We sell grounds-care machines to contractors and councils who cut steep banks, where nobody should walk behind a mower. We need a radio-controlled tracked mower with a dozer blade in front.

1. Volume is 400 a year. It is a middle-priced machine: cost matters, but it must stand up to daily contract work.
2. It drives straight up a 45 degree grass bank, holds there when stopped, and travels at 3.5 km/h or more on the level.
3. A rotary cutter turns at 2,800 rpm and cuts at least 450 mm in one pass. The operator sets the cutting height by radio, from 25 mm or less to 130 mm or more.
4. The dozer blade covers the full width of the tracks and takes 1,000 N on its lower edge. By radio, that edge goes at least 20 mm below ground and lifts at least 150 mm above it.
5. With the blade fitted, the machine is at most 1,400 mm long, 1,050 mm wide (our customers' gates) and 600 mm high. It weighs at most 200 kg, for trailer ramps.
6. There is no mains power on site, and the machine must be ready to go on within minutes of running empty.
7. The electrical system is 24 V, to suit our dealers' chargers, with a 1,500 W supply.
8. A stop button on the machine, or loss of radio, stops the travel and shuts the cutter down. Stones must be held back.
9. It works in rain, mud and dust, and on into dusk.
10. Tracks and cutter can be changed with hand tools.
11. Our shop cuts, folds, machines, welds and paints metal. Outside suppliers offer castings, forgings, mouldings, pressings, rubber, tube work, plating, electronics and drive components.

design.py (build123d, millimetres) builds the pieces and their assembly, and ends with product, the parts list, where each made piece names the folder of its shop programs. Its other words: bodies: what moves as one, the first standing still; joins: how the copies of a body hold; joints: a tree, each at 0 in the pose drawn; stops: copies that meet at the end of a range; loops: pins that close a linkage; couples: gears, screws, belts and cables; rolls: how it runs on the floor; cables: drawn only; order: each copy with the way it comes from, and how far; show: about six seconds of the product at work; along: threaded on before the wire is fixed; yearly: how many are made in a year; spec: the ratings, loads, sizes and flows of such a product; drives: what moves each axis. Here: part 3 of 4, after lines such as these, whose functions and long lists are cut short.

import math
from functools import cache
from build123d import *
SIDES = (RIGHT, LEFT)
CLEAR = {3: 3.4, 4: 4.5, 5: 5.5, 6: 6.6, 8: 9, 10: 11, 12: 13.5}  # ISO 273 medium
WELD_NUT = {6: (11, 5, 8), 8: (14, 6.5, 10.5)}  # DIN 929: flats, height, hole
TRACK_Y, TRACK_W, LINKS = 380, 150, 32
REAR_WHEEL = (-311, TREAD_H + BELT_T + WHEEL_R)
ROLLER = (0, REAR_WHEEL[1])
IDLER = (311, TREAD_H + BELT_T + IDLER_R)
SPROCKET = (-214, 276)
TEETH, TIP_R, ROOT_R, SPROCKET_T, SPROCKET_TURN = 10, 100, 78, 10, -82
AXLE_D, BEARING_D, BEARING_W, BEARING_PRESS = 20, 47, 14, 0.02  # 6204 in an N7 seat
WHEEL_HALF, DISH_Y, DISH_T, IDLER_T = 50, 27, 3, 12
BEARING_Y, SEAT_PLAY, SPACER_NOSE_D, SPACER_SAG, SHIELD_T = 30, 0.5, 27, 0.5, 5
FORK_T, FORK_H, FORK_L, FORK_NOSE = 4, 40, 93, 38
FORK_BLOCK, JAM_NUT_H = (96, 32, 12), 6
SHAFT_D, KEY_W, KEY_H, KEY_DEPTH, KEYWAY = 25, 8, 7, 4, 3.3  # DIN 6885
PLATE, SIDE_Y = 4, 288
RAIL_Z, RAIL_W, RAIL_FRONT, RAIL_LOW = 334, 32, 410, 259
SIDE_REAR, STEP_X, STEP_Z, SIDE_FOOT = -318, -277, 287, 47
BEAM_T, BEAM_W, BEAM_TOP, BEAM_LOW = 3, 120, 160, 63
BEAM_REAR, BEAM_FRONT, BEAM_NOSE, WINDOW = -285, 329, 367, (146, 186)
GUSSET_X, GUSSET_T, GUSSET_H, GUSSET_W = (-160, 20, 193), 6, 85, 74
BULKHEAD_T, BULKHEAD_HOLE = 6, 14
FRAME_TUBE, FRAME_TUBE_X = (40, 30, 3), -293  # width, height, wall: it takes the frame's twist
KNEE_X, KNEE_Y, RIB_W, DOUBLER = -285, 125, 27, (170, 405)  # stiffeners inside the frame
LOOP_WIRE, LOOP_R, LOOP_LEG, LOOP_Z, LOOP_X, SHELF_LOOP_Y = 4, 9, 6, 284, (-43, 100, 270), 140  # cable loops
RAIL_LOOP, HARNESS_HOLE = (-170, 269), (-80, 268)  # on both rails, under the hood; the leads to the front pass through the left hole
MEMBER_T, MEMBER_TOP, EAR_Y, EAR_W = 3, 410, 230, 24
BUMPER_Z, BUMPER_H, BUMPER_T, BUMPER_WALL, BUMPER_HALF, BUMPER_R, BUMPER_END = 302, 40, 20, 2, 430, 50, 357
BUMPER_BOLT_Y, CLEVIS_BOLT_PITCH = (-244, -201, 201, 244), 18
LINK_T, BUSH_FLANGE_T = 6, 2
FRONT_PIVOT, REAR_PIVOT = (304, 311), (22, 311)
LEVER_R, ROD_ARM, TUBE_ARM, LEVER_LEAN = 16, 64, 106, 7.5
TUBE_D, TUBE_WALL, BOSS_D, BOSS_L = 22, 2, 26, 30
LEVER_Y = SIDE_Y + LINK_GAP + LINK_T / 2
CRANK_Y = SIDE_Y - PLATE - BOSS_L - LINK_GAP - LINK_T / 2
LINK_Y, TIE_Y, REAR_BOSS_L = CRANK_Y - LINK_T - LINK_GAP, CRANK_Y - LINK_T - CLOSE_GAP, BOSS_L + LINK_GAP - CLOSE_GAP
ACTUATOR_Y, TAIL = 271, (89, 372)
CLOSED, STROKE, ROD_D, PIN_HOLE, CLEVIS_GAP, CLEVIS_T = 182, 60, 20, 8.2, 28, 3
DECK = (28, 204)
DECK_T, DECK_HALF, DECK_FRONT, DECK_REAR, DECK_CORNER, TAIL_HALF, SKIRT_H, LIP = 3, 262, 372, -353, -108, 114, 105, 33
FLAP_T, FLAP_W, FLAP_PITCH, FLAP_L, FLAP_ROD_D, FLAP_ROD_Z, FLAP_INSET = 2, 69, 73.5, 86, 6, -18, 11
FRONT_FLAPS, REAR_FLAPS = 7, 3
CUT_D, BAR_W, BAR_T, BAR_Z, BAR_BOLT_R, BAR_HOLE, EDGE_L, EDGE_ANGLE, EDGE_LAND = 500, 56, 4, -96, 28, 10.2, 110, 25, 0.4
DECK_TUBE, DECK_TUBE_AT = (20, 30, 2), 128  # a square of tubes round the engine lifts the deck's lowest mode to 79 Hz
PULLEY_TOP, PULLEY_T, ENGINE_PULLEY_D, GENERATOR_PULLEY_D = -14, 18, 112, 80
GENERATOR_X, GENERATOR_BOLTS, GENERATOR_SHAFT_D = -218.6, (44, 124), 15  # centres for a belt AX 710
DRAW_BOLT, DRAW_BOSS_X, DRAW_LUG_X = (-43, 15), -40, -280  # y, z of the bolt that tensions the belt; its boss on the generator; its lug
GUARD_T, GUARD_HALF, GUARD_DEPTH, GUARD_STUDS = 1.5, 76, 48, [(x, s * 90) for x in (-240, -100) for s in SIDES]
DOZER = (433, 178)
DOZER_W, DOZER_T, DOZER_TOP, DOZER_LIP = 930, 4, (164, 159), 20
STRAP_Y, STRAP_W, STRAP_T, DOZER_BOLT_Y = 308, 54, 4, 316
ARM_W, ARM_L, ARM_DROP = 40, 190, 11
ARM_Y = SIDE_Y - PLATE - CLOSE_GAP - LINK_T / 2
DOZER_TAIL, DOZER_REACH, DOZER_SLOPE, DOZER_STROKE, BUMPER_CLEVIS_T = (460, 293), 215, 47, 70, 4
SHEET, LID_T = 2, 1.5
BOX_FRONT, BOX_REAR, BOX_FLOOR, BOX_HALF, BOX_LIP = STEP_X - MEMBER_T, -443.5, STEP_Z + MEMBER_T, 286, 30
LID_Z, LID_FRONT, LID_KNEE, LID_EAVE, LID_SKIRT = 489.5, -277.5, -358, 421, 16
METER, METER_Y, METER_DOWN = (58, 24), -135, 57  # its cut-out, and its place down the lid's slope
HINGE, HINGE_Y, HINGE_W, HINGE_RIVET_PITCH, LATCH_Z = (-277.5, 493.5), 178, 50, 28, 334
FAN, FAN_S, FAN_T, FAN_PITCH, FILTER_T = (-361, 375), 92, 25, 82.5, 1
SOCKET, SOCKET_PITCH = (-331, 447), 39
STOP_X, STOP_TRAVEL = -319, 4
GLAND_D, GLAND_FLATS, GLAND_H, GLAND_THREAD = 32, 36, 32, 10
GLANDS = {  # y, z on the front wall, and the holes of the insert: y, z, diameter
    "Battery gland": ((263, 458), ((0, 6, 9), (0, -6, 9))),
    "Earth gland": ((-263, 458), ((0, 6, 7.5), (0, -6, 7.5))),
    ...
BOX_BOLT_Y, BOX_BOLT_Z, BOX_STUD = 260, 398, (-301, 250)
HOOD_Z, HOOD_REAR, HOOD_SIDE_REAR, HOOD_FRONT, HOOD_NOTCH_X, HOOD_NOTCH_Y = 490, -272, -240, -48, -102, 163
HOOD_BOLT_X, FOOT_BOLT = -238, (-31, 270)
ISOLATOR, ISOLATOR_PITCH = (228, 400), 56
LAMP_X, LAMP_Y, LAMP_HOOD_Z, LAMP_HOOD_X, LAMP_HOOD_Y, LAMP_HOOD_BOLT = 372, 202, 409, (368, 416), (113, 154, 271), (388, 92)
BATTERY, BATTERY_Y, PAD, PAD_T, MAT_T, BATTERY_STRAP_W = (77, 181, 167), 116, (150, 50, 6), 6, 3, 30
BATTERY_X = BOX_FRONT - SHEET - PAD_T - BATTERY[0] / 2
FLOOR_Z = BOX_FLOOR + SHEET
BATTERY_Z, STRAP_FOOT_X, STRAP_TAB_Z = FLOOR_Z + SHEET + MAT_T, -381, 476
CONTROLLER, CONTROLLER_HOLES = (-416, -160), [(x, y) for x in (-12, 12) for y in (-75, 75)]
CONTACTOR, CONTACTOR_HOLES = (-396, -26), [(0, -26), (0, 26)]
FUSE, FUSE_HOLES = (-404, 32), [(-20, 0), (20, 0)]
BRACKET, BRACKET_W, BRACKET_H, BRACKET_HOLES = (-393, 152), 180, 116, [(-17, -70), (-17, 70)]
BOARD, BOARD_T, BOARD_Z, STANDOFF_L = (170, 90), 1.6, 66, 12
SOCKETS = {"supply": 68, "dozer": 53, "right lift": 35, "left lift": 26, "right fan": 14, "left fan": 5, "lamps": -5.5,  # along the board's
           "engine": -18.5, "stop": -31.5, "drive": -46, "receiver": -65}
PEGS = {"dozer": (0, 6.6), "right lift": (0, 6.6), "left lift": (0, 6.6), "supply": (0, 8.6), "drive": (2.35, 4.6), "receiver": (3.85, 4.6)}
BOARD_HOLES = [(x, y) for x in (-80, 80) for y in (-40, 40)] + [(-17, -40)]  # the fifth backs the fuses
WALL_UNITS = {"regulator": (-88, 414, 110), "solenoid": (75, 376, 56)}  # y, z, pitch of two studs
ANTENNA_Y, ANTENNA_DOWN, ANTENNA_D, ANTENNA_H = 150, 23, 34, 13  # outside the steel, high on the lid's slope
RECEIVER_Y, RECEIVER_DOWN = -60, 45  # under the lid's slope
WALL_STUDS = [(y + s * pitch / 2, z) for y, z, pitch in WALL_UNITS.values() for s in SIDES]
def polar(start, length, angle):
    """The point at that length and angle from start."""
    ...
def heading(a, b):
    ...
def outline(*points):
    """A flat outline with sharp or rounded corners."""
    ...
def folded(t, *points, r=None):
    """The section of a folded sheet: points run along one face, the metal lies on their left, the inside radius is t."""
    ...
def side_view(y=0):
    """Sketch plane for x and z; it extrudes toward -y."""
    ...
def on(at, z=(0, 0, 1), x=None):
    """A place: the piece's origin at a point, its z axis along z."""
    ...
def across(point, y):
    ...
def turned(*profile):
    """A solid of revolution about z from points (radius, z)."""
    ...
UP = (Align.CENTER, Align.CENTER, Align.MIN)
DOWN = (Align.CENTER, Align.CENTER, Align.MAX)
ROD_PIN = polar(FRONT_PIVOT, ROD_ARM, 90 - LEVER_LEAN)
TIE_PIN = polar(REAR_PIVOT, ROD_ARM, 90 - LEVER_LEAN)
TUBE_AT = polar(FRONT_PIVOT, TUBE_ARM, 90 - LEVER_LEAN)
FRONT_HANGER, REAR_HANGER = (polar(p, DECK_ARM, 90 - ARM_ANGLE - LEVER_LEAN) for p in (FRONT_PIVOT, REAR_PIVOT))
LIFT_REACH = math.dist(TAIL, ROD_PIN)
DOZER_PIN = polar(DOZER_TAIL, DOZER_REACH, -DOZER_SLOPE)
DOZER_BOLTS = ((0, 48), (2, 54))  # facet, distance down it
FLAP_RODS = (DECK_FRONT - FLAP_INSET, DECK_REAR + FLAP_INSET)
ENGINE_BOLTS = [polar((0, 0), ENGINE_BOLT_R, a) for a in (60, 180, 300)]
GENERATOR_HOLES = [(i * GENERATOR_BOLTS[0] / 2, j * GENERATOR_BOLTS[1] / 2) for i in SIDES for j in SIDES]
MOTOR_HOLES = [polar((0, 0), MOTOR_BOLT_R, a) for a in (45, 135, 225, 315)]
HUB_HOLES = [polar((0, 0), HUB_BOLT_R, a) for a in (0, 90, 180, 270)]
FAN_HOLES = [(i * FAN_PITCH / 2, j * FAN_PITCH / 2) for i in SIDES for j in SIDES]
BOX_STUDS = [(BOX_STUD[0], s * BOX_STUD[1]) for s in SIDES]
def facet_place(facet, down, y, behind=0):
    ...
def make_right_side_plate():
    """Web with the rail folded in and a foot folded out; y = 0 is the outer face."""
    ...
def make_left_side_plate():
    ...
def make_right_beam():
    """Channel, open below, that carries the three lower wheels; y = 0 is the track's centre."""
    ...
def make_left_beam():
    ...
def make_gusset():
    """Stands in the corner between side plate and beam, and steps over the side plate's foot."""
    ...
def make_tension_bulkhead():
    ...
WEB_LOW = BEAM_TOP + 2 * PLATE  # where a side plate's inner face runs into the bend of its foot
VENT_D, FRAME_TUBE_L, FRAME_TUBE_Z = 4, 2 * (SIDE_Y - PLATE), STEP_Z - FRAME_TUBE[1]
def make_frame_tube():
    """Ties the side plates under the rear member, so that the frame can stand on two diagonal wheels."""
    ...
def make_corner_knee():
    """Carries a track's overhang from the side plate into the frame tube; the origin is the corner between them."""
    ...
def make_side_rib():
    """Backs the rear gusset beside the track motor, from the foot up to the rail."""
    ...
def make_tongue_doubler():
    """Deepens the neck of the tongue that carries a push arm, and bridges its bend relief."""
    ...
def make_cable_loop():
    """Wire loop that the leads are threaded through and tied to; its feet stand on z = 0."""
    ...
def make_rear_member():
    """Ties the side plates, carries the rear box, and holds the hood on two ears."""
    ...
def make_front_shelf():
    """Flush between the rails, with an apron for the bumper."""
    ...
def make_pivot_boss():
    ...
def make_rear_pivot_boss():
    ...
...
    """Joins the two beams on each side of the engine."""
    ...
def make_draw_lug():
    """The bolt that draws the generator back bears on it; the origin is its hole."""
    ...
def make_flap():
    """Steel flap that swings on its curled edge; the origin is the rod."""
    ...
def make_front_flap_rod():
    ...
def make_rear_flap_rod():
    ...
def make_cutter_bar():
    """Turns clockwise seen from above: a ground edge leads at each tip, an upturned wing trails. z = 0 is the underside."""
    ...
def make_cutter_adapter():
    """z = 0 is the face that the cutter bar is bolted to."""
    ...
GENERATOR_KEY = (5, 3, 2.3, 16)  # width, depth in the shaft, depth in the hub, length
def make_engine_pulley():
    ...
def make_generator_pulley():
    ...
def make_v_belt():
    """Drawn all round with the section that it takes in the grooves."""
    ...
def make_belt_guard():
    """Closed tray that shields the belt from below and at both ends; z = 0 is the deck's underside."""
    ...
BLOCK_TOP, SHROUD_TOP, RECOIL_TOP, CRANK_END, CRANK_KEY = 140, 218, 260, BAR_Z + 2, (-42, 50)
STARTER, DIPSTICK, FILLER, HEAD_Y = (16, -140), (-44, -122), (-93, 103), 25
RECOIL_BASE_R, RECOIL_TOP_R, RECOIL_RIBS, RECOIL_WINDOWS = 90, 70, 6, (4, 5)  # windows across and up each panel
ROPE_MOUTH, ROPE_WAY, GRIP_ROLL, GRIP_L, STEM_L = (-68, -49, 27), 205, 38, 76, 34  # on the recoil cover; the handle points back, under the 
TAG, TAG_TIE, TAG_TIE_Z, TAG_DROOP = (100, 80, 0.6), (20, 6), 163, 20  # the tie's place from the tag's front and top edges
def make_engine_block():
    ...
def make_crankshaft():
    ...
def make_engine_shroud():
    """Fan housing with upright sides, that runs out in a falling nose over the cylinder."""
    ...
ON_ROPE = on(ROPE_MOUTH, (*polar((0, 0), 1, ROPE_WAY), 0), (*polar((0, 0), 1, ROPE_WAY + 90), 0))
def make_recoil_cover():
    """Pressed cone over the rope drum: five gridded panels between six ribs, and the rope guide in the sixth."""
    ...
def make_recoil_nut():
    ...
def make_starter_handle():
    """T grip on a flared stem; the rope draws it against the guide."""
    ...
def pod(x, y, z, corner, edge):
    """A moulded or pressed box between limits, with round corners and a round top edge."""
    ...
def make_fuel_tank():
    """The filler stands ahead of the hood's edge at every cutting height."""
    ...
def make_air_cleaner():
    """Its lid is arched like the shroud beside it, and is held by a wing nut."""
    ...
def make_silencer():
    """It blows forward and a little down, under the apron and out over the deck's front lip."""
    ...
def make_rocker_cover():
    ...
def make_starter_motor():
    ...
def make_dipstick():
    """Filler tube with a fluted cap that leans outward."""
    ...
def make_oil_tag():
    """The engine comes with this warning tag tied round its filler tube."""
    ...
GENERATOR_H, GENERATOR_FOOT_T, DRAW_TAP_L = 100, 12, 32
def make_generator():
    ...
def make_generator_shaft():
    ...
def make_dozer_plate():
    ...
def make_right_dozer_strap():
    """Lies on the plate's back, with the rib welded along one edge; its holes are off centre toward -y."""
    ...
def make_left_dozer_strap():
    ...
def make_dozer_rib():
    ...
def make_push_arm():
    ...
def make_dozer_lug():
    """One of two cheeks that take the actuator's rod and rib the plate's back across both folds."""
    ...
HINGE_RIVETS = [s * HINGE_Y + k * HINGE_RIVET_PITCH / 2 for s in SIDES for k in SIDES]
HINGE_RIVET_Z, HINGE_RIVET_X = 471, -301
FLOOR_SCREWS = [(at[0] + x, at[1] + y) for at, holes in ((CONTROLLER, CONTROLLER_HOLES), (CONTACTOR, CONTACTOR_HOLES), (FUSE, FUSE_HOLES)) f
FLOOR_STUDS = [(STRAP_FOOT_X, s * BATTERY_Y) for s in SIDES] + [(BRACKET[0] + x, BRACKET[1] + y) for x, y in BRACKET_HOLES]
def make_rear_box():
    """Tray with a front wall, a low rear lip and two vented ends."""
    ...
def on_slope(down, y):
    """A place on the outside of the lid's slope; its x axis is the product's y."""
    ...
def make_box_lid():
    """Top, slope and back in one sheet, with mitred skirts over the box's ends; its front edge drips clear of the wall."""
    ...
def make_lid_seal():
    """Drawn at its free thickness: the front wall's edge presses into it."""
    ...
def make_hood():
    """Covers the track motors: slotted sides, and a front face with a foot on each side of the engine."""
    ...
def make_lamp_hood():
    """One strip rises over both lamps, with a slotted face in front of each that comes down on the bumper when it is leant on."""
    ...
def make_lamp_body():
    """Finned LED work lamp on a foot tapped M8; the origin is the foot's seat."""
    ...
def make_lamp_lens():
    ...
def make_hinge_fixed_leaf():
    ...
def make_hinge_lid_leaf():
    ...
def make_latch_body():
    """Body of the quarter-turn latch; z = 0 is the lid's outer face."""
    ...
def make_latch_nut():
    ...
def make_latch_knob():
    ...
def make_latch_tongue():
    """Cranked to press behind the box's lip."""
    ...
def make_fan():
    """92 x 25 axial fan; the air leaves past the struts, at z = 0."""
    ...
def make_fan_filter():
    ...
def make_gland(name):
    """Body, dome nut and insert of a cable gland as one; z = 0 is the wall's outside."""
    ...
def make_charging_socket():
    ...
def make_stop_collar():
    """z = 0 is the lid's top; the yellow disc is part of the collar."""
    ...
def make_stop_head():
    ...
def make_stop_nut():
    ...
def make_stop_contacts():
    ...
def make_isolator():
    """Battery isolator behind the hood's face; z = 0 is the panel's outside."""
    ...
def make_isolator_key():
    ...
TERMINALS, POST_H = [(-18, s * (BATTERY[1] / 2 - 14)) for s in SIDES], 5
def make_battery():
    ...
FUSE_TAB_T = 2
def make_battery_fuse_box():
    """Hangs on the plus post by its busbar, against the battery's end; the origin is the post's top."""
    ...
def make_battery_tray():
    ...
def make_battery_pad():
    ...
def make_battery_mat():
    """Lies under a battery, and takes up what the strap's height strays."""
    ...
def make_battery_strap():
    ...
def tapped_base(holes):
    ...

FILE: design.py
@cache
def make_motor_controller():
    with BuildPart() as controller:
        Box(46, 180, 100, align=UP)
        with Locations((-23, 0, 54)), GridLocations(0, 10, 1, 17):  # cooling fins
            Box(20, 6, 80, mode=Mode.SUBTRACT)
        with Locations(*[(4, y, 100) for y in (-75, -15, 15, 45, 75)]):  # right motor's plug, minus stud, signal plug, left motor's plug, plus stud
            Cylinder(6, 8, align=UP)
        add(tapped_base(CONTROLLER_HOLES), mode=Mode.SUBTRACT)
    return controller.part


@cache
def make_contactor():
    with BuildPart() as contactor:
        with BuildSketch():
            SlotOverall(66, 22, rotation=90)
        extrude(amount=13)
        Cylinder(21, 62, align=UP)
        with Locations((0, 0, 62)), GridLocations(0, 22, 1, 2):
            Cylinder(4, 14, align=UP)
        add(tapped_base(CONTACTOR_HOLES), mode=Mode.SUBTRACT)
    return contactor.part


@cache
def make_fuse_holder():
    with BuildPart() as holder:
        add(pod((-32, 32), (-18, 18), (0, 24), 4, 2))
        with Locations((0, 0, 24)), GridLocations(40, 18, 2, 2):
            Cylinder(2.5, 10, align=UP)
        add(tapped_base(FUSE_HOLES), mode=Mode.SUBTRACT)
    return holder.part


@cache
def make_board_bracket():
    """The origin is the heel of the angle, on the box's floor."""
    with BuildPart() as bracket:
        with BuildSketch(side_view()):
            add(folded(SHEET, (BRACKET_HOLES[0][0] - 11, 0), (0, 0), (0, BRACKET_H)))
        extrude(amount=BRACKET_W / 2, both=True)
        with Locations(*[(x, y, SHEET) for x, y in BRACKET_HOLES]):
            Hole(CLEAR[6] / 2, SHEET)
        with Locations(*[on((0, -x, BOARD_Z + y), (1, 0, 0)) for x, y in BOARD_HOLES]):
            Hole(4.2 / 2, SHEET)
    return bracket.part


@cache
def make_control_board():
    with BuildPart() as board:
        with BuildSketch():
            Rectangle(*BOARD)
            with Locations(*BOARD_HOLES):
                Circle(3.2 / 2, mode=Mode.SUBTRACT)
            for name, x in SOCKETS.items():
                aside, down = PEGS.get(name, (0, 4.6))
                with Locations(*{(x + s * aside, BOARD[1] / 2 - down) for s in SIDES}):
                    Circle(3 / 2, mode=Mode.SUBTRACT)
        extrude(amount=BOARD_T)
    return board.part


def wall_foot(unit, height):
    """The two-hole foot of a unit on the rear member; +y is up."""
    pitch = WALL_UNITS[unit][2]
    with BuildPart() as foot:
        with BuildSketch():
            RectangleRounded(pitch + 14, height, 5)
            with GridLocations(pitch, 0, 2, 1):
                Circle(CLEAR[5] / 2, mode=Mode.SUBTRACT)
        extrude(amount=3)
    return foot.part


@cache
def make_regulator():
    """Its upright fins have 0.12 m2 for the 45 W that it loses at 55 A."""
    wide, high, potted, deep = 90, 100, 26, 76
    with BuildPart() as regulator:
        add(wall_foot("regulator", high))
        Box(wide, high, deep, align=UP)
        with Locations((0, 0, potted)), GridLocations(8.75, 0, 10, 1):
            Box(6.25, high, deep, align=UP, mode=Mode.SUBTRACT)
    return regulator.part


@cache
def make_receiver():
    """z = 0 is the face that is taped to the lid."""
    with BuildPart() as receiver:
        add(pod((-23, 23), (-16, 16), (0, 14), 3, 2))
        with Locations(*[on((s * 23, 0, 7), (s, 0, 0)) for s in SIDES]):  # antenna sockets
            Cylinder(3, 5, align=UP)
    return receiver.part


@cache
def make_antenna():
    """Low dome that no branch can break off; its stud goes through the lid."""
    r = ANTENNA_D / 2
    return turned((0, -9), (3, -9), (3, 0), (r, 0), (r - 4, ANTENNA_H, 10), (0, ANTENNA_H))


@cache
def make_battery_meter():
    """Snaps into the lid's slope; z = 0 is the lid's outside."""
    with BuildPart() as meter:
        add(pod((-METER[0] / 2 - 3, METER[0] / 2 + 3), (-METER[1] / 2 - 3, METER[1] / 2 + 3), (0, 3.5), 3, 1))
        with Locations((0, 0, 3.5)):  # window
            Box(METER[0] - 10, METER[1] - 8, 0.5, align=DOWN, mode=Mode.SUBTRACT)
        Box(METER[0] - 0.4, METER[1] - 0.4, 13, align=DOWN)
        with BuildSketch(Plane.XZ):  # barbs
            for s in SIDES:
                add(outline((s * (METER[0] / 2 - 1), -LID_T), (s * (METER[0] / 2 + 0.5), -LID_T), (s * (METER[0] / 2 - 1), -LID_T - 8)))
        extrude(amount=4, both=True)
    return meter.part


@cache
def make_starter_solenoid():
    with BuildPart() as solenoid:
        add(wall_foot("solenoid", 22))
        with Locations(on((0, -22, 20), (0, 1, 0))):
            Cylinder(18, 36, align=UP)
        with Locations((0, 22, 21)):
            Box(42, 16, 34)
        with Locations(*[on((s * 11, 30, 21), (0, 1, 0)) for s in SIDES]):
            Cylinder(3, 18, align=UP)
    return solenoid.part


# ---------------------------------------------------------------- Standard parts

HEXAGON = {5: (8, 3.5, 4.7, 6.2), 6: (10, 4, 5.2, 7), 8: (13, 5.3, 6.8, 9.2), 10: (16, 6.4, 8.4, 11.4), 12: (18, 7.5, 10.8, 14.4), 16: (24, 10, 14.8, 19.6), 20: (30, 12.5, 18, 24)}  # flats, head, nut, lock nut


def hexagon(flats, high):
    with BuildPart() as head:
        with BuildSketch():
            RegularPolygon(flats / 2, 6, major_radius=False, rotation=30)
        extrude(amount=high)
        r, rise = flats / 2, flats * 0.08
        add(turned((0, 0), (r - 0.05, 0), (r * 1.2, rise), (r * 1.2, high - rise), (r - 0.05, high), (0, high)), mode=Mode.INTERSECT)
    return head.part


def shank(d, length):
    return turned((0, 0), (0, -length), (d / 2 - 0.5, -length), (d / 2, 0.5 - length), (d / 2, 0))


@cache
def make_bolt(d, length):
    with BuildPart() as bolt:
        add(hexagon(*HEXAGON[d][:2]))
        add(shank(d, length))
    return bolt.part


@cache
def make_nut(d, high=None, lock=False):
    flats, _, plain, locking = HEXAGON[d]
    with BuildPart() as nut:
        add(hexagon(flats, high or plain))
        if lock:
            add(turned((0, plain), (flats * 0.47, plain), (flats * 0.47, locking, (locking - plain) / 2), (0, locking)))
        Hole(d / 2)
    return nut.part


@cache
def make_thin_nut(d, flats, high):
    with BuildPart() as nut:
        with BuildSketch():
            RegularPolygon(flats / 2, 6, major_radius=False, rotation=30)
            Circle(d / 2, mode=Mode.SUBTRACT)
        extrude(amount=high)
    return nut.part


@cache
def make_carriage_bolt():
    """DIN 603 M8 x 30: its square neck runs in the deck's slot, so the nut is worked from above alone."""
    with BuildPart() as bolt:
        add(turned((0, 0), (10, 0), (10, 0.8), (6.5, 3.3), (3, 4.3), (0, 4.5)))
        Box(8, 8, 5, align=DOWN)
        add(shank(8, 30))
    return bolt.part


@cache
def make_weld_nut(d):
    flats, high, hole = WELD_NUT[d]
    with BuildPart() as nut:
        with BuildSketch():
            RegularPolygon(flats / 2, 6, major_radius=False)
        extrude(amount=high)
        Cylinder(hole / 2 - 0.1, 0.8, align=DOWN)
        Hole(d / 2)
    return nut.part


@cache
def make_stud(d, length):
    """Self-clinching stud; z = 0 is flush with the sheet's far face."""
    return turned((0, 0), (d / 2, 0), (d / 2, length - 0.6), (d / 2 - 0.6, length), (0, length))


@cache
def make_castle_nut():
    with BuildPart() as nut:
        add(hexagon(24, 7))
        Cylinder(11, 12, align=UP)
        with Locations((0, 0, 7.2)), PolarLocations(0, 3, angular_range=180):
            Box(30, 4.5, 5, align=UP, mode=Mode.SUBTRACT)
        Hole(16 / 2)
    return nut.part


@cache
def make_split_pin():
    """The origin is the middle of the shaft that it crosses; the legs are bent apart."""
    with BuildPart() as pin:
        with BuildSketch(Plane.YZ):
            for s in SIDES:
                add(outline((0, 12), (0, -12.5), (s * 6.5, -17), (s * 7.3, -15.9), (s * 1.4, -11.8), (s * 1.4, 12)))
            with Locations((0, 15)):
                Circle(3.5)
                Circle(2, mode=Mode.SUBTRACT)
        extrude(amount=1.3, both=True)
    return pin.part


@cache
def make_cap_screw(d, length):
    with BuildPart() as screw:
        add(turned((0, 0), (6.5, 0), (6.5, d - 0.8), (5.8, d), (0, d)))
        add(shank(d, length))
        with BuildSketch(Plane.XY.offset(d)):
            RegularPolygon(3, 6, major_radius=False)
        extrude(amount=-4.4, mode=Mode.SUBTRACT)
    return screw.part


@cache
def make_button_screw(d, length):
    r, high, key = {3: (2.85, 1.65, 2), 5: (4.75, 2.75, 3)}[d]
    with BuildPart() as screw:
        add(turned((0, 0), (r, 0), (r, high * 0.2), (r * 0.75, high * 0.75), (r * 0.42, high), (0, high)))
        add(shank(d, length))
        with BuildSketch(Plane.XY.offset(high)):
            RegularPolygon(key / 2, 6, major_radius=False)
        extrude(amount=-high * 0.55, mode=Mode.SUBTRACT)
    return screw.part


@cache
def make_ring(bore, outside, thick):
    """Washer, bearing ring or clinch standoff."""
    return turned((bore / 2, 0), (outside / 2, 0), (outside / 2, thick), (bore / 2, thick))


@cache
def make_key(width, high, length):
    with BuildPart() as key:
        with BuildSketch():
            SlotOverall(length, width)
        extrude(amount=high)
    return key.part


@cache
def make_blind_rivet(grip):
    return turned((1.2, 1.7), (2.8, 1.4), (4.2, 0.6), (4.2, 0), (2, 0), (2, -grip), (2.9, -grip - 0.2), (2.9, -grip - 2), (2.1, -grip - 4), (1.2, -grip - 4))


@cache
def make_grommet(hole, bore, panel):
    r, rim = hole / 2, hole / 2 + 3.5
    return turned((bore / 2, 2.2), (rim, 2.2, 1), (rim, 0), (r, 0), (r, -panel), (r + 0.8, -panel), (r - 0.8, -panel - 3), (bore / 2, -panel - 3))


# ---------------------------------------------------------------- Where the copies stand; of each pair the right one comes first

X, Y, Z, BACK, BELOW = (1, 0, 0), (0, 1, 0), (0, 0, 1), (-1, 0, 0), (0, 0, -1)


def both(point, y, turn=0):
    """A flat piece on each side, turned about y."""
    return [Pos(*across(point, s * y)) * Rot(0, turn, 0) for s in SIDES]


def outward(point, y, way=1, turn=0):
    """A round piece on each side, its axis pointing out (way 1) or in (-1)."""
    return [on(across(point, s * y), (0, way * s, 0), across(polar((0, 0), 1, turn), 0)) for s in SIDES]


def inward(point, y):
    return outward(point, y, -1)


def actuator_place(tail, pin, y, motor=1):
    way = heading(tail, pin)
    return on(across(tail, y), across(polar((0, 0), 1, way + 90 * motor), 0), across(polar((0, 0), 1, way), 0))


def key_place(shaft_d, depth, z):
    return on((shaft_d / 2 - depth, 0, z), X, Z)


AXLES = [(at, s) for at in (REAR_WHEEL, ROLLER, IDLER) for s in SIDES]
HALVES = lambda axles, y: [on(across(at, s * TRACK_Y + k * y), (0, k, 0)) for at, s in axles for k in SIDES]
MOTORS = outward(SPROCKET, SIDE_Y - PLATE, turn=SPROCKET_TURN)
ON_DECK, ON_DOZER = Pos(*across(DECK, 0)), Pos(*across(DOZER, 0))
ON_GENERATOR, ON_SHROUD = ON_DECK * Pos(GENERATOR_X, 0, 0), ON_DECK * Pos(0, 0, SHROUD_TOP)
LIFT_ACTUATORS, DOZER_ACTUATOR = [actuator_place(TAIL, ROD_PIN, s * ACTUATOR_Y) for s in SIDES], actuator_place(DOZER_TAIL, DOZER_PIN, 0, -1)
MOTOR_CASES = [on(across(SPROCKET, s * (SIDE_Y - PLATE)), (0, s, 0), (-s, 0, 0)) for s in SIDES]
POSTS = [(BATTERY_X + x, s * BATTERY_Y + y, BATTERY_Z + BATTERY[2] + POST_H) for s in SIDES for x, y in TERMINALS]  # from the pack's minus to its plus
UNDER_LID = on((0, 0, -LID_T), BELOW)
CRANK_IN, CRANK_OUT, BUSH_TOP = CRANK_Y - LINK_T / 2, CRANK_Y + LINK_T / 2, BUSH_L + BUSH_FLANGE_T
BOSS_END, CLEVIS_HALF, LUG_Y = SIDE_Y - PLATE - BOSS_L, CLEVIS_GAP / 2 + CLEVIS_T, ROD_D / 2 + 0.3 + LINK_T / 2
REAR_BOSS_END, CLOSE_BUSH_TOP, TAIL_HALF_WIDTH = SIDE_Y - PLATE - REAR_BOSS_L, CLOSE_BUSH_L + BUSH_FLANGE_T, CLEVIS_GAP / 2 + BUMPER_CLEVIS_T
FORK_BACK = IDLER[0] - FORK_L
BUMPER_FRONT, BELT_Z = RAIL_FRONT + BUMPER_T, PULLEY_TOP - PULLEY_T / 2
LATCH = on((BOX_REAR - LID_T, 0, LATCH_Z), BACK, (0, -1, 0))
ON_BOARD = on((BRACKET[0] - STANDOFF_L, BRACKET[1], FLOOR_Z + BOARD_Z), BACK, (0, -1, 0))
ON_ISOLATOR = on((HOOD_FRONT, *ISOLATOR), X)
along_track = lambda x, way: [on((x, s * TRACK_Y, IDLER[1]), way) for s in SIDES]
AT = {
    "Right side plate": [Pos(0, -SIDE_Y, 0)], "Left side plate": [Pos(0, SIDE_Y, 0)],
    "Right beam": [Pos(0, -TRACK_Y, 0)], "Left beam": [Pos(0, TRACK_Y, 0)],
    "Gusset": [on((x, s * SIDE_Y, BEAM_TOP), (s, 0, 0), (0, s, 0)) for s in SIDES for x in GUSSET_X],
    "Tension bulkhead": along_track(WINDOW[0] - BULKHEAD_T, X),
    "Frame tube": [Pos(FRAME_TUBE_X, 0, FRAME_TUBE_Z)],
    "Corner knee": [on((KNEE_X, s * (SIDE_Y - PLATE), FRAME_TUBE_Z), (s, 0, 0), (0, s, 0)) for s in SIDES],
    "Side rib": [on((GUSSET_X[0], s * (SIDE_Y - PLATE), WEB_LOW), (s, 0, 0), (0, s, 0)) for s in SIDES],
    "Tongue doubler": both((0, 0), SIDE_Y - PLATE - LINK_T / 2),

    "Cable loop": [on((x, SIDE_Y - PLATE, LOOP_Z), (0, -1, 0), Z) for x in LOOP_X]
    + [on((LAMP_X, s * SHELF_LOOP_Y, RAIL_Z - PLATE), BELOW) for s in SIDES] + [on((RAIL_LOOP[0], s * RAIL_LOOP[1], RAIL_Z), Z, Y) for s in SIDES],
    "Pivot boss": inward(FRONT_PIVOT, SIDE_Y - PLATE), "Rear pivot boss": inward(REAR_PIVOT, SIDE_Y - PLATE),
    "Actuator lug": both((TAIL[0], RAIL_Z), ACTUATOR_Y),
    "Bumper": [Pos(RAIL_FRONT, 0, BUMPER_Z)],
    "Bumper cap": [on((BUMPER_END, s * (BUMPER_HALF - BUMPER_T / 2), BUMPER_Z), BACK) for s in SIDES],
    "Bumper sleeve": [on((RAIL_FRONT, y, BUMPER_Z), X) for y in BUMPER_BOLT_Y],
    "Clevis sleeve": [on((RAIL_FRONT, 0, BUMPER_Z + s * CLEVIS_BOLT_PITCH / 2), X) for s in SIDES],
    "Bumper bolt": [on((BUMPER_FRONT, y, BUMPER_Z), X) for y in BUMPER_BOLT_Y],
    "Bumper nut": [on((RAIL_FRONT - PLATE, y, BUMPER_Z), BACK) for y in BUMPER_BOLT_Y],
    "Bumper clevis": [Pos(BUMPER_FRONT, 0, BUMPER_Z)],
    "Clevis screw": [on((BUMPER_FRONT + BUMPER_CLEVIS_T, 0, BUMPER_Z + s * CLEVIS_BOLT_PITCH / 2), X) for s in SIDES],
    "Clevis nut": [on((RAIL_FRONT - PLATE, 0, BUMPER_Z + s * CLEVIS_BOLT_PITCH / 2), BACK, Z) for s in SIDES],

    "Rubber track": both((0, 0), TRACK_Y),
    "Wheel hub": [on(across(at, s * TRACK_Y), Y) for at, s in AXLES],
    "Wheel dish": HALVES(AXLES[:4], DISH_Y), "Idler disc": outward(IDLER, TRACK_Y),
    "Bearing outer ring": HALVES(AXLES, BEARING_Y), "Bearing inner ring": HALVES(AXLES, BEARING_Y),
    "Bearing spacer": [on(across(at, s * TRACK_Y), Y) for at, s in AXLES],
    "Wheel spacer": HALVES(AXLES[:4], BEARING_OUT), "Idler spacer": HALVES(AXLES[4:], BEARING_OUT),
    "Axle bolt": [on(across(at, s * (TRACK_Y + BEAM_W / 2)), (0, s, 0)) for at, s in AXLES],
    "Axle washer": [on(across(at, s * (TRACK_Y - BEAM_W / 2)), (0, -s, 0)) for at, s in AXLES],
    "Axle nut": [on(across(at, s * (TRACK_Y - BEAM_W / 2 - 3)), (0, -s, 0)) for at, s in AXLES],
    "Tension fork": both(IDLER, TRACK_Y), "Fork block": along_track(FORK_BACK, BACK),
    "Tension bolt, thread lock": along_track(FORK_BACK + FORK_T, X), "Tension nut": along_track(WINDOW[0], X), "Jam nut": along_track(WINDOW[0] + HEXAGON[12][2], X),
    "Gear motor case": MOTOR_CASES, "Gear motor brake": MOTOR_CASES, "Gear motor shaft": MOTORS,
    "Motor screw, thread lock": [at * Pos(*hole) for at in outward(SPROCKET, SIDE_Y) for hole in MOTOR_HOLES],
    "Hub key": [at * key_place(SHAFT_D, KEY_DEPTH, SHOULDER_Z + 18) for at in MOTORS],
    "Sprocket": outward(SPROCKET, TRACK_Y, turn=SPROCKET_TURN), "Sprocket hub": outward(SPROCKET, TRACK_Y, turn=SPROCKET_TURN),
    "Sprocket screw, thread lock": [at * on((*hole, -SPROCKET_T / 2), BELOW) for at in outward(SPROCKET, TRACK_Y, turn=SPROCKET_TURN) for hole in HUB_HOLES],
    "Hub washer": [at * Pos(0, 0, HUB_END_Z) for at in MOTORS], "Castle nut": [at * Pos(0, 0, HUB_END_Z + 3) for at in MOTORS],
    "Split pin": [at * on((0, 0, SPLIT_PIN_Z), X, Z) for at in MOTORS],

    "Lift lever": both(FRONT_PIVOT, LEVER_Y, LEVER_LEAN), "Front crank": both(FRONT_PIVOT, CRANK_Y, LEVER_LEAN),
    "Cross tube": [Pos(*across(TUBE_AT, 0))], "Rear crank": both(REAR_PIVOT, CRANK_Y, LEVER_LEAN), "Tie link": both(TIE_PIN, TIE_Y),
    "Crank bush": outward(FRONT_PIVOT, SIDE_Y) + inward(FRONT_PIVOT, BOSS_END), "Rear crank bush": inward(REAR_PIVOT, REAR_BOSS_END),
    "Front pivot bolt": outward(FRONT_PIVOT, SIDE_Y + BUSH_TOP), "Rear pivot bolt": outward(REAR_PIVOT, SIDE_Y),
    "Pivot nut": inward(FRONT_PIVOT, BOSS_END - BUSH_TOP) + inward(REAR_PIVOT, REAR_BOSS_END - CLOSE_BUSH_TOP),
    "Link bush": inward(FRONT_HANGER, CRANK_IN) + inward(REAR_HANGER, CRANK_IN), "Tie bush": inward(ROD_PIN, CRANK_IN) + inward(TIE_PIN, CRANK_IN),
    "Rod bolt": outward(ROD_PIN, LEVER_Y + LINK_T / 2), "Tie bolt": outward(TIE_PIN, CRANK_OUT),
    "Tie nut": inward(ROD_PIN, CRANK_IN - CLOSE_BUSH_TOP) + inward(TIE_PIN, CRANK_IN - CLOSE_BUSH_TOP),
    "Rod spacer": outward(ROD_PIN, CRANK_OUT) + inward(ROD_PIN, LEVER_Y - LINK_T / 2),
    "Hanger bolt": inward(FRONT_HANGER, CRANK_IN - BUSH_TOP) + inward(REAR_HANGER, CRANK_IN - BUSH_TOP),
    "Hanger nut": outward(FRONT_HANGER, CRANK_OUT) + outward(REAR_HANGER, CRANK_OUT),
    "Actuator case": LIFT_ACTUATORS, "Actuator barrel": LIFT_ACTUATORS, "Actuator rod": [at * Pos(LIFT_REACH, 0, 0) for at in LIFT_ACTUATORS],
    **{name: [DOZER_ACTUATOR * Rot(-90, 0, 0)] for name in ("Dozer actuator case", "Dozer actuator barrel")}, "Dozer actuator rod": [DOZER_ACTUATOR * Pos(DOZER_REACH, 0, 0)],
    "Eye bolt": [*inward(TAIL, ACTUATOR_Y - CLEVIS_HALF), on(across(DOZER_TAIL, TAIL_HALF_WIDTH), Y), on(across(DOZER_PIN, LUG_Y + LINK_T / 2), Y)],
    "Eye nut": [*outward(TAIL, ACTUATOR_Y + CLEVIS_HALF), on(across(DOZER_TAIL, -TAIL_HALF_WIDTH), (0, -1, 0)), on(across(DOZER_PIN, -LUG_Y - LINK_T / 2), (0, -1, 0))],

    "Front hanger": both(FRONT_HANGER, LINK_Y), "Rear hanger": both(REAR_HANGER, LINK_Y),
    "Deck beam": [ON_DECK * Pos(s * DECK_TUBE_AT, 0, 0) for s in SIDES], "Deck tie": [ON_DECK * Pos(0, s * DECK_TUBE_AT, 0) * Rot(0, 0, -90 * s) for s in SIDES],
    "Draw lug": [ON_DECK * on((DRAW_LUG_X - LINK_T, *DRAW_BOLT), X)], "Draw bolt, thread lock": [ON_DECK * on((DRAW_LUG_X - LINK_T, *DRAW_BOLT), BACK)],
    "Flap": [ON_DECK * Pos(x, (k - (count - 1) / 2) * FLAP_PITCH, FLAP_ROD_Z) * Rot(0, 0, turn)
             for x, count, turn in zip(FLAP_RODS, (FRONT_FLAPS, REAR_FLAPS), (0, 180)) for k in range(count)],
    "Front flap rod": [ON_DECK * on((FLAP_RODS[0], 0, FLAP_ROD_Z), Y)], "Rear flap rod": [ON_DECK * on((FLAP_RODS[1], 0, FLAP_ROD_Z), Y)],
    "Flap rod nut": [ON_DECK * at for x, y in zip(FLAP_RODS, (DECK_HALF, TAIL_HALF)) for at in outward((x, FLAP_ROD_Z), y)],
    "Engine bolt, thread lock": [ON_DECK * on((*at, -DECK_T), BELOW) for at in ENGINE_BOLTS],
    "Crankshaft key": [ON_DECK * key_place(SHAFT_D, KEY_DEPTH, CRANK_KEY[0])],
    "Engine pulley": [ON_DECK * Pos(0, 0, BELT_Z)], "V-belt": [ON_DECK * Pos(0, 0, BELT_Z)],
    "Cutter adapter": [ON_DECK * Pos(0, 0, BAR_Z)], "Cutter bar": [ON_DECK * Pos(0, 0, BAR_Z - BAR_T) * Rot(0, 0, 90)],
    "Cutter washer": [ON_DECK * on((0, 0, BAR_Z - BAR_T), BELOW)], "Cutter bolt, thread lock": [ON_DECK * on((0, 0, BAR_Z - BAR_T - 3), BELOW)],
    "Drive bolt, thread lock": [ON_DECK * on((0, s * BAR_BOLT_R, BAR_Z - BAR_T), BELOW) for s in SIDES],
    "Generator": [ON_GENERATOR], "Generator shaft": [ON_GENERATOR], "Generator pulley": [ON_GENERATOR * Pos(0, 0, BELT_Z)],
    "Generator key": [ON_GENERATOR * key_place(GENERATOR_SHAFT_D, GENERATOR_KEY[1], BELT_Z + 0.5)],
    "Pulley washer": [ON_GENERATOR * on((0, 0, PULLEY_TOP - PULLEY_T), BELOW)], "Pulley nut, thread lock": [ON_GENERATOR * on((0, 0, PULLEY_TOP - PULLEY_T - 2.5), BELOW)],
    "Generator bolt": [ON_GENERATOR * on((*at, -DECK_T), BELOW) for at in GENERATOR_HOLES],
    "Generator washer": [ON_GENERATOR * Pos(*at, GENERATOR_FOOT_T) for at in GENERATOR_HOLES],
    "Generator nut": [ON_GENERATOR * Pos(*at, GENERATOR_FOOT_T + 1.6) for at in GENERATOR_HOLES],
    "Belt guard": [ON_DECK * Pos(0, 0, -DECK_T)],
    "Guard stud": [ON_DECK * on((*at, 0), BELOW) for at in GUARD_STUDS], "Guard nut": [ON_DECK * on((*at, -DECK_T - GUARD_T), BELOW) for at in GUARD_STUDS],

    "Dozer plate": [ON_DOZER], "Right dozer strap": [ON_DOZER * Pos(0, -STRAP_Y, 0)], "Left dozer strap": [ON_DOZER * Pos(0, STRAP_Y, 0)],
    "Dozer rib": both(DOZER, ARM_Y + LINK_T), "Push arm": both(DOZER, ARM_Y, ARM_DROP), "Dozer lug": both(DOZER, LUG_Y),
    "Dozer bolt": [ON_DOZER * facet_place(*bolt, s * DOZER_BOLT_Y) for s in SIDES for bolt in DOZER_BOLTS],
    "Dozer nut": [ON_DOZER * facet_place(*bolt, s * DOZER_BOLT_Y, DOZER_T + STRAP_T) * Rot(180, 0, 0) for s in SIDES for bolt in DOZER_BOLTS],
    "Dozer bush": inward(DOZER, SIDE_Y - PLATE), "Arm bolt": inward(DOZER, SIDE_Y - PLATE - CLOSE_BUSH_TOP), "Arm nut": outward(DOZER, SIDE_Y),

    "Box bolt": [on((BOX_FRONT - SHEET, s * BOX_BOLT_Y, BOX_BOLT_Z), BACK) for s in SIDES], "Box stud": [Pos(*at, STEP_Z) for at in BOX_STUDS],
    "Box nut": [on((STEP_X, s * BOX_BOLT_Y, BOX_BOLT_Z), X) for s in SIDES] + [Pos(*at, FLOOR_Z) for at in BOX_STUDS],
    "Lid seal": [Pos(BOX_FRONT - 0.2, 0, LID_Z - LID_T)],
    "Hinge fixed leaf": both(HINGE, HINGE_Y), "Hinge lid leaf": both(HINGE, HINGE_Y),
    "Hinge rivet": [on((BOX_FRONT + 2, y, HINGE_RIVET_Z), X) for y in HINGE_RIVETS] + [on((HINGE_RIVET_X, y, LID_Z + 2.5)) for y in HINGE_RIVETS],
    "Latch body": [LATCH], "Latch knob": [LATCH], "Latch tongue": [LATCH], "Latch nut": [LATCH * UNDER_LID],
    "Fan": [on(across(FAN, y), (0, -1, 0), X) for y in (FAN_T + FILTER_T + SHEET - BOX_HALF, BOX_HALF - SHEET - FILTER_T)],  # the right one blows in, the left one out
    "Fan filter": inward(FAN, BOX_HALF - SHEET),
    "Fan rivet": [at * Pos(*hole) for at in outward(FAN, BOX_HALF) for hole in FAN_HOLES],
    "Charging socket": [on(across(SOCKET, BOX_HALF), Y)],
    "Socket rivet": [on((SOCKET[0] + k * SOCKET_PITCH / 2, BOX_HALF + 2, SOCKET[1]), Y) for k in SIDES],
    **{name: [on((BOX_FRONT, *at), X)] for name, (at, _) in GLANDS.items()}, "Gland nut": [on((BOX_FRONT - SHEET, *at), BACK) for at, _ in GLANDS.values()],
    "Harness grommet": [Pos(*HARNESS_HOLE, RAIL_Z)],
    "Battery fuse box": [Pos(*POSTS[-1])], "Terminal bolt": [Pos(*at) for at in POSTS[:-1]] + [Pos(*POSTS[-1]) * Pos(0, 0, FUSE_TAB_T)],
    "Battery": both((BATTERY_X, BATTERY_Z), BATTERY_Y), "Battery tray": both((BATTERY_X, FLOOR_Z), BATTERY_Y),
    "Battery pad": [on((BOX_FRONT - SHEET, s * BATTERY_Y, 430), BACK) for s in SIDES],
    "Battery mat": [on((BATTERY_X, s * BATTERY_Y, BATTERY_Z - MAT_T), Z, Y) for s in SIDES], "Battery strap": both((0, 0), BATTERY_Y),
    "Floor stud": [Pos(*at, BOX_FLOOR) for at in FLOOR_STUDS], "Floor nut": [Pos(*at, FLOOR_Z + SHEET) for at in FLOOR_STUDS],
    "Strap bolt, thread lock": [on((BOX_FRONT - 2 * SHEET, s * BATTERY_Y, STRAP_TAB_Z), BACK) for s in SIDES],
    "Strap nut": [on((BOX_FRONT, s * BATTERY_Y, STRAP_TAB_Z), X) for s in SIDES],
    "Motor controller": [Pos(*CONTROLLER, FLOOR_Z)], "Contactor": [Pos(*CONTACTOR, FLOOR_Z)], "Fuse holder": [Pos(*FUSE, FLOOR_Z)],
    "Floor screw, thread lock": [on((*at, BOX_FLOOR), BELOW) for at in FLOOR_SCREWS],
    "Board bracket": [Pos(*BRACKET, FLOOR_Z)], "Control board": [ON_BOARD],
    "Standoff": [ON_BOARD * Pos(*at, -STANDOFF_L) for at in BOARD_HOLES], "Board screw": [ON_BOARD * Pos(*at, BOARD_T) for at in BOARD_HOLES],
    "Regulator": [on((STEP_X, *WALL_UNITS["regulator"][:2]), X)], "Starter solenoid": [on((STEP_X, *WALL_UNITS["solenoid"][:2]), X)],
    "Radio receiver": [on_slope(RECEIVER_DOWN, RECEIVER_Y) * UNDER_LID], "Battery meter": [on_slope(METER_DOWN, METER_Y)],
    "Antenna": [on_slope(ANTENNA_DOWN, s * ANTENNA_Y) for s in SIDES], "Antenna nut": [on_slope(ANTENNA_DOWN, s * ANTENNA_Y) * UNDER_LID for s in SIDES],
    "Wall stud": [on((BOX_FRONT, *at), X) for at in WALL_STUDS], "Wall nut": [on((STEP_X + 3, *at), X) for at in WALL_STUDS],
    "Hood bolt, thread lock": [on((HOOD_BOLT_X, s * EAR_Y, HOOD_Z)) for s in SIDES] + [on((FOOT_BOLT[0], s * FOOT_BOLT[1], RAIL_Z + SHEET)) for s in SIDES],
    "Hood nut": [on((HOOD_BOLT_X, s * EAR_Y, HOOD_Z - SHEET - MEMBER_T), BELOW) for s in SIDES] + [on((FOOT_BOLT[0], s * FOOT_BOLT[1], RAIL_Z - PLATE), BELOW) for s in SIDES],
    "Shelf nut": [on((LAMP_HOOD_BOLT[0], s * LAMP_HOOD_BOLT[1], RAIL_Z - PLATE), BELOW) for s in SIDES],
    "Isolator": [ON_ISOLATOR], "Isolator key": [ON_ISOLATOR], "Isolator screw": [ON_ISOLATOR * Pos(k * ISOLATOR_PITCH / 2, 0, 0) for k in SIDES],
    "Lamp body": both((LAMP_X, RAIL_Z), LAMP_Y), "Lamp lens": both((LAMP_X, RAIL_Z), LAMP_Y),
    "Lamp bolt, thread lock": [on((LAMP_X, s * LAMP_Y, RAIL_Z - PLATE), BELOW) for s in SIDES],
    "Lamp hood bolt, thread lock": [on((LAMP_HOOD_BOLT[0], s * LAMP_HOOD_BOLT[1], RAIL_Z + SHEET)) for s in SIDES],
}
ENGINE = ["Engine block", "Engine shroud", "Recoil cover", "Fuel tank", "Air cleaner", "Silencer", "Rocker cover", "Starter motor", "Dipstick",
          "Recoil nut", "Starter handle", "Oil tag", "Crankshaft"]
STOP_BUTTON = ["Emergency stop collar", "Emergency stop contacts", "Emergency stop head"]
AT |= {name: [Pos(0, 0, 0)] for name in ("Rear member", "Front shelf", "Rear box", "Box lid", "Hood", "Lamp hood")}
AT |= {name: [ON_DECK] for name in ("Deck top", "Right skirt", "Left skirt", *ENGINE)}
AT |= {name: [Pos(STOP_X, 0, LID_Z)] for name in STOP_BUTTON}
AT |= {"Recoil cover": [ON_SHROUD], "Recoil nut": [ON_SHROUD * at * Pos(0, 0, 2) for at in PolarLocations(RECOIL_BASE_R, 3).locations],
       "Starter handle": [ON_SHROUD * ON_ROPE * Rot(0, 0, GRIP_ROLL)], "Oil tag": [ON_DECK * Pos(*DIPSTICK, TAG_TIE_Z)], "Emergency stop nut": [on((STOP_X, 0, LID_Z - LID_T), BELOW)]}


def copies(name, shape):
    return [at * shape for at in AT[name]]


if __name__ == "__main__":
    assembly = Compound(children=[
        *copies("Right side plate", make_right_side_plate()),  # Right side plate
        *copies("Left side plate", make_left_side_plate()),  # Left side plate
        *copies("Rear member", make_rear_member()),  # Rear member
        *copies("Front shelf", make_front_shelf()),  # Front shelf
        *copies("Right beam", make_right_beam()),  # Right beam
        *copies("Left beam", make_left_beam()),  # Left beam
        *copies("Gusset", make_gusset()),  # Gusset
        *copies("Tension bulkhead", make_tension_bulkhead()),  # Tension bulkhead
        *copies("Frame tube", make_frame_tube()),  # Frame tube
        *copies("Corner knee", make_corner_knee()),  # Corner knee
        *copies("Side rib", make_side_rib()),  # Side rib
        *copies("Tongue doubler", make_tongue_doubler()),  # Tongue doubler
        *copies("Cable loop", make_cable_loop()),  # Cable loop
        *copies("Pivot boss", make_pivot_boss()),  # Pivot boss
        *copies("Rear pivot boss", make_rear_pivot_boss()),  # Rear pivot boss
        *copies("Actuator lug", make_actuator_lug()),  # Actuator lug
        *copies("Bumper", make_bumper()),  # Bumper
        *copies("Bumper cap", make_bumper_cap()),  # Bumper cap
        *copies("Bumper sleeve", make_bumper_sleeve()),  # Bumper sleeve
        *copies("Clevis sleeve", make_clevis_sleeve()),  # Clevis sleeve
        *copies("Bumper bolt", make_bolt(10, 40)),  # Bumper bolt
        *copies("Bumper nut", make_nut(10, lock=True)),  # Bumper nut
        *copies("Bumper clevis", make_bumper_clevis()),  # Bumper clevis
        *copies("Clevis screw", make_cap_screw(8, 40)),  # Clevis screw
        *copies("Clevis nut", make_nut(8, lock=True)),  # Clevis nut
        *copies("Rubber track", make_rubber_track()),  # Rubber track
        *copies("Wheel hub", make_wheel_hub()),  # Wheel hub
        *copies("Wheel dish", make_wheel_dish()),  # Wheel dish
        *copies("Idler disc", make_idler_disc()),  # Idler disc
        *copies("Bearing outer ring", make_ring(28.8, BEARING_D, BEARING_W)),  # Bearing outer ring
        *copies("Bearing inner ring", make_ring(AXLE_D, 28.6, BEARING_W)),  # Bearing inner ring
        *copies("Bearing spacer", make_bearing_spacer()),  # Bearing spacer
        *copies("Wheel spacer", make_wheel_spacer()),  # Wheel spacer
        *copies("Idler spacer", make_idler_spacer()),  # Idler spacer
        *copies("Axle bolt", make_bolt(20, 170)),  # Axle bolt
        *copies("Axle washer", make_ring(21, 37, 3)),  # Axle washer
        *copies("Axle nut", make_nut(20, lock=True)),  # Axle nut
        *copies("Tension fork", make_tension_fork()),  # Tension fork
        *copies("Fork block", make_fork_block()),  # Fork block
        *copies("Tension bolt, thread lock", make_bolt(12, 100)),  # Tension bolt, thread lock
        *copies("Tension nut", make_nut(12)),  # Tension nut
        *copies("Jam nut", make_nut(12, JAM_NUT_H)),  # Jam nut
        *copies("Gear motor case", make_gear_motor_case()),  # Gear motor case
        *copies("Gear motor brake", make_gear_motor_brake()),  # Gear motor brake
        *copies("Gear motor shaft", make_gear_motor_shaft()),  # Gear motor shaft
        *copies("Motor screw, thread lock", make_cap_screw(8, 20)),  # Motor screw, thread lock
        *copies("Hub key", make_key(KEY_W, KEY_H, HUB_KEY_L)),  # Hub key
        *copies("Sprocket", make_sprocket()),  # Sprocket
        *copies("Sprocket hub", make_sprocket_hub()),  # Sprocket hub
        *copies("Sprocket screw, thread lock", make_cap_screw(8, 20)),  # Sprocket screw, thread lock
        *copies("Hub washer", make_ring(17, 30, 3)),  # Hub washer
        *copies("Castle nut", make_castle_nut()),  # Castle nut
        *copies("Split pin", make_split_pin()),  # Split pin
        *copies("Lift lever", make_lift_lever()),  # Lift lever
        *copies("Front crank", make_front_crank()),  # Front crank
        *copies("Cross tube", make_cross_tube()),  # Cross tube
        *copies("Rear crank", make_rear_crank()),  # Rear crank
        *copies("Tie link", make_tie_link()),  # Tie link
        *copies("Crank bush", make_crank_bush()),  # Crank bush
        *copies("Rear crank bush", make_rear_crank_bush()),  # Rear crank bush
        *copies("Front pivot bolt", make_bolt(16, 80)),  # Front pivot bolt
        *copies("Rear pivot bolt", make_bolt(16, 70)),  # Rear pivot bolt
        *copies("Pivot nut", make_nut(16, lock=True)),  # Pivot nut
        *copies("Link bush", make_link_bush()),  # Link bush
        *copies("Tie bush", make_tie_bush()),  # Tie bush
        *copies("Rod bolt", make_bolt(8, 70)),  # Rod bolt
        *copies("Tie bolt", make_bolt(8, 30)),  # Tie bolt
        *copies("Tie nut", make_nut(8, lock=True)),  # Tie nut
        *copies("Rod spacer", make_rod_spacer()),  # Rod spacer
        *copies("Hanger bolt", make_bolt(8, 30)),  # Hanger bolt
        *copies("Hanger nut", make_nut(8, lock=True)),  # Hanger nut
        *copies("Actuator case", make_actuator_case()),  # Actuator case
        *copies("Actuator barrel", make_actuator_barrel()),  # Actuator barrel
        *copies("Actuator rod", make_actuator_rod()),  # Actuator rod
        *copies("Dozer actuator case", make_dozer_actuator_case()),  # Dozer actuator case
        *copies("Dozer actuator barrel", make_actuator_barrel()),  # Dozer actuator barrel
        *copies("Dozer actuator rod", make_actuator_rod()),  # Dozer actuator rod
        *copies("Eye bolt", make_bolt(8, 50)),  # Eye bolt
        *copies("Eye nut", make_nut(8, lock=True)),  # Eye nut
        *copies("Front hanger", make_front_hanger()),  # Front hanger
        *copies("Rear hanger", make_rear_hanger()),  # Rear hanger
        *copies("Deck beam", make_deck_beam()),  # Deck beam
        *copies("Deck tie", make_deck_tie()),  # Deck tie
        *copies("Draw lug", make_draw_lug()),  # Draw lug
        *copies("Draw bolt, thread lock", make_bolt(8, 40)),  # Draw bolt, thread lock
        *copies("Flap", make_flap()),  # Flap
        *copies("Front flap rod", make_front_flap_rod()),  # Front flap rod
        *copies("Rear flap rod", make_rear_flap_rod()),  # Rear flap rod
        *copies("Flap rod nut", make_nut(6, lock=True)),  # Flap rod nut
        *copies("Engine bolt, thread lock", make_bolt(8, 20)),  # Engine bolt, thread lock
        *copies("Crankshaft key", make_key(KEY_W, KEY_H, CRANK_KEY[1])),  # Crankshaft key
        *copies("Engine pulley", make_engine_pulley()),  # Engine pulley
        *copies("V-belt", make_v_belt()),  # V-belt
        *copies("Cutter adapter", make_cutter_adapter()),  # Cutter adapter
        *copies("Cutter bar", make_cutter_bar()),  # Cutter bar
        *copies("Cutter washer", make_ring(11, 34, 3)),  # Cutter washer
        *copies("Cutter bolt, thread lock", make_bolt(10, 30)),  # Cutter bolt, thread lock
        *copies("Drive bolt, thread lock", make_bolt(8, 12)),  # Drive bolt, thread lock
        *copies("Generator", make_generator()),  # Generator
        *copies("Generator shaft", make_generator_shaft()),  # Generator shaft
        *copies("Generator pulley", make_generator_pulley()),  # Generator pulley
        *copies("Generator key", make_key(GENERATOR_KEY[0], GENERATOR_KEY[0], GENERATOR_KEY[3])),  # Generator key
        *copies("Pulley washer", make_ring(13, 24, 2.5)),  # Pulley washer
        *copies("Pulley nut, thread lock", make_nut(12)),  # Pulley nut, thread lock
        *copies("Generator washer", make_ring(8.4, 16, 1.6)),  # Generator washer
        *copies("Generator bolt", make_carriage_bolt()),  # Generator bolt
        *copies("Generator nut", make_nut(8, lock=True)),  # Generator nut
        *copies("Belt guard", make_belt_guard()),  # Belt guard
        *copies("Guard stud", make_stud(6, 15)),  # Guard stud
        *copies("Guard nut", make_nut(6, lock=True)),  # Guard nut
        *copies("Dozer plate", make_dozer_plate()),  # Dozer plate
        *copies("Right dozer strap", make_right_dozer_strap()),  # Right dozer strap
        *copies("Left dozer strap", make_left_dozer_strap()),  # Left dozer strap
        *copies("Dozer rib", make_dozer_rib()),  # Dozer rib
        *copies("Push arm", make_push_arm()),  # Push arm
        *copies("Dozer lug", make_dozer_lug()),  # Dozer lug
        *copies("Dozer bolt", make_bolt(10, 25)),  # Dozer bolt
        *copies("Dozer nut", make_nut(10, lock=True)),  # Dozer nut
        *copies("Dozer bush", make_dozer_bush()),  # Dozer bush
        *copies("Arm bolt", make_bolt(10, 30)),  # Arm bolt
        *copies("Arm nut", make_nut(10, lock=True)),  # Arm nut
        *copies("Box bolt", make_bolt(8, 16)),  # Box bolt
        *copies("Box stud", make_stud(8, 20)),  # Box stud
        *copies("Box nut", make_nut(8, lock=True)),  # Box nut
        *copies("Lid seal", make_lid_seal()),  # Lid seal
        *copies("Hinge fixed leaf", make_hinge_fixed_leaf()),  # Hinge fixed leaf
        *copies("Hinge lid leaf", make_hinge_lid_leaf()),  # Hinge lid leaf
        *copies("Hinge rivet", make_blind_rivet(4)),  # Hinge rivet
        *copies("Latch body", make_latch_body()),  # Latch body
        *copies("Latch knob", make_latch_knob()),  # Latch knob
        *copies("Latch tongue", make_latch_tongue()),  # Latch tongue
        *copies("Latch nut", make_latch_nut()),  # Latch nut
        *copies("Fan", make_fan()),  # Fan
        *copies("Fan filter", make_fan_filter()),  # Fan filter

        *copies("Fan rivet", make_blind_rivet(7)),  # Fan rivet
        *copies("Charging socket", make_charging_socket()),  # Charging socket
        *copies("Socket rivet", make_blind_rivet(4)),  # Socket rivet
        *copies("Battery gland", make_gland("Battery gland")),  # Battery gland
        *copies("Earth gland", make_gland("Earth gland")),  # Earth gland
        *copies("Engine gland", make_gland("Engine gland")),  # Engine gland
        *copies("Right motor gland", make_gland("Right motor gland")),  # Right motor gland
        *copies("Left motor gland", make_gland("Left motor gland")),  # Left motor gland
        *copies("Gland nut", make_thin_nut(GLAND_D, GLAND_FLATS, 4)),  # Gland nut
        *copies("Harness grommet", make_grommet(16, 11.5, PLATE)),  # Harness grommet
        *copies("Battery", make_battery()),  # Battery
        *copies("Battery fuse box", make_battery_fuse_box()),  # Battery fuse box
        *copies("Terminal bolt", make_bolt(6, 10)),  # Terminal bolt
        *copies("Battery tray", make_battery_tray()),  # Battery tray
        *copies("Battery pad", make_battery_pad()),  # Battery pad
        *copies("Battery mat", make_battery_mat()),  # Battery mat
        *copies("Battery strap", make_battery_strap()),  # Battery strap
        *copies("Floor stud", make_stud(6, 15)),  # Floor stud
        *copies("Floor nut", make_nut(6, lock=True)),  # Floor nut
        *copies("Strap bolt, thread lock", make_bolt(6, 12)),  # Strap bolt, thread lock
        *copies("Strap nut", make_weld_nut(6)),  # Strap nut
        *copies("Motor controller", make_motor_controller()),  # Motor controller
        *copies("Contactor", make_contactor()),  # Contactor
        *copies("Fuse holder", make_fuse_holder()),  # Fuse holder
        *copies("Floor screw, thread lock", make_button_screw(5, 12)),  # Floor screw, thread lock
        *copies("Board bracket", make_board_bracket()),  # Board bracket
        *copies("Control board", make_control_board()),  # Control board
        *copies("Standoff", make_ring(3, 4.2, STANDOFF_L)),  # Standoff
        *copies("Board screw", make_button_screw(3, 8)),  # Board screw
        *copies("Regulator", make_regulator()),  # Regulator
        *copies("Radio receiver", make_receiver()),  # Radio receiver
        *copies("Starter solenoid", make_starter_solenoid()),  # Starter solenoid
        *copies("Antenna", make_antenna()),  # Antenna
        *copies("Antenna nut", make_thin_nut(6, 10, 3)),  # Antenna nut
        *copies("Battery meter", make_battery_meter()),  # Battery meter
        *copies("Wall stud", make_stud(5, 15)),  # Wall stud
        *copies("Wall nut", make_nut(5, lock=True)),  # Wall nut
        *copies("Hood bolt, thread lock", make_bolt(6, 12)),  # Hood bolt, thread lock
        *copies("Hood nut", make_weld_nut(6)),  # Hood nut
        *copies("Shelf nut", make_weld_nut(8)),  # Shelf nut
        *copies("Isolator", make_isolator()),  # Isolator
        *copies("Isolator key", make_isolator_key()),  # Isolator key
        *copies("Isolator screw", make_button_screw(5, 12)),  # Isolator screw
        *copies("Lamp body", make_lamp_body()),  # Lamp body
        *copies("Lamp lens", make_lamp_lens()),  # Lamp lens
        *copies("Lamp bolt, thread lock", make_bolt(8, 16)),  # Lamp bolt, thread lock
        *copies("Lamp hood bolt, thread lock", make_bolt(8, 16)),  # Lamp hood bolt, thread lock
        *copies("Rear box", make_rear_box()),  # Rear box
        *copies("Box lid", make_box_lid()),  # Box lid
        *copies("Hood", make_hood()),  # Hood
        *copies("Lamp hood", make_lamp_hood()),  # Lamp hood
        *copies("Deck top", make_deck_top()),  # Deck top
        *copies("Right skirt", make_right_skirt()),  # Right skirt
        *copies("Left skirt", make_left_skirt()),  # Left skirt
        *copies("Engine block", make_engine_block()),  # Engine block
        *copies("Engine shroud", make_engine_shroud()),  # Engine shroud
        *copies("Recoil cover", make_recoil_cover()),  # Recoil cover
        *copies("Fuel tank", make_fuel_tank()),  # Fuel tank
        *copies("Air cleaner", make_air_cleaner()),  # Air cleaner
        *copies("Silencer", make_silencer()),  # Silencer
        *copies("Rocker cover", make_rocker_cover()),  # Rocker cover
        *copies("Starter motor", make_starter_motor()),  # Starter motor
        *copies("Dipstick", make_dipstick()),  # Dipstick
        *copies("Recoil nut", make_recoil_nut()),  # Recoil nut
        *copies("Starter handle", make_starter_handle()),  # Starter handle
        *copies("Oil tag", make_oil_tag()),  # Oil tag
        *copies("Crankshaft", make_crankshaft()),  # Crankshaft
        *copies("Emergency stop collar", make_stop_collar()),  # Emergency stop collar
        *copies("Emergency stop contacts", make_stop_contacts()),  # Emergency stop contacts
        *copies("Emergency stop head", make_stop_head()),  # Emergency stop head
        *copies("Emergency stop nut", make_stop_nut()),  # Emergency stop nut
    ])


# ---------------------------------------------------------------- The product

def pick(name, *numbers):
    """Names of a piece's copies: those numbered, or all."""
    return [f"{name}-{k}" for k in numbers or range(1, len(AT[name]) + 1)]


def every(*names):
    return [copy for name in names for copy in pick(name)]


def nth(k, *names):
    return [f"{name}-{k}" for name in names]


def made(material, finish, **more):
    return {"material": material, "finish": finish, **more}


def unit(name, material, finish, grams, *threads, **more):
    return {"bought": name, "material": material, "finish": finish, "grams": grams, **({"threads": list(threads)} if threads else {}), **more}


def standard(name, finish="zinc steel"):
    return {"bought": name, "finish": finish}


PITCH = {3: 0.5, 5: 0.8, 6: 1, 8: 1.25, 10: 1.5, 12: 1.75, 16: 2, 20: 2.5}


def thread(male, d, at, z0, z1, pitch=None):
    return {"male": male, "d": d, "pitch": pitch or PITCH[d], "from": [*at, z0], "to": [*at, z1]}


def taps(d, places, z0, z1):
    return [thread(False, d, at, z0, z1) for at in places]


def shank_bolt(d, length, threaded, grams):
    return unit(f"hexagon bolt with plain shank DIN 931 M{d} x {length}, 8.8", "steel", YELLOW, grams, thread(True, d, (0, 0), threaded - length, -length))
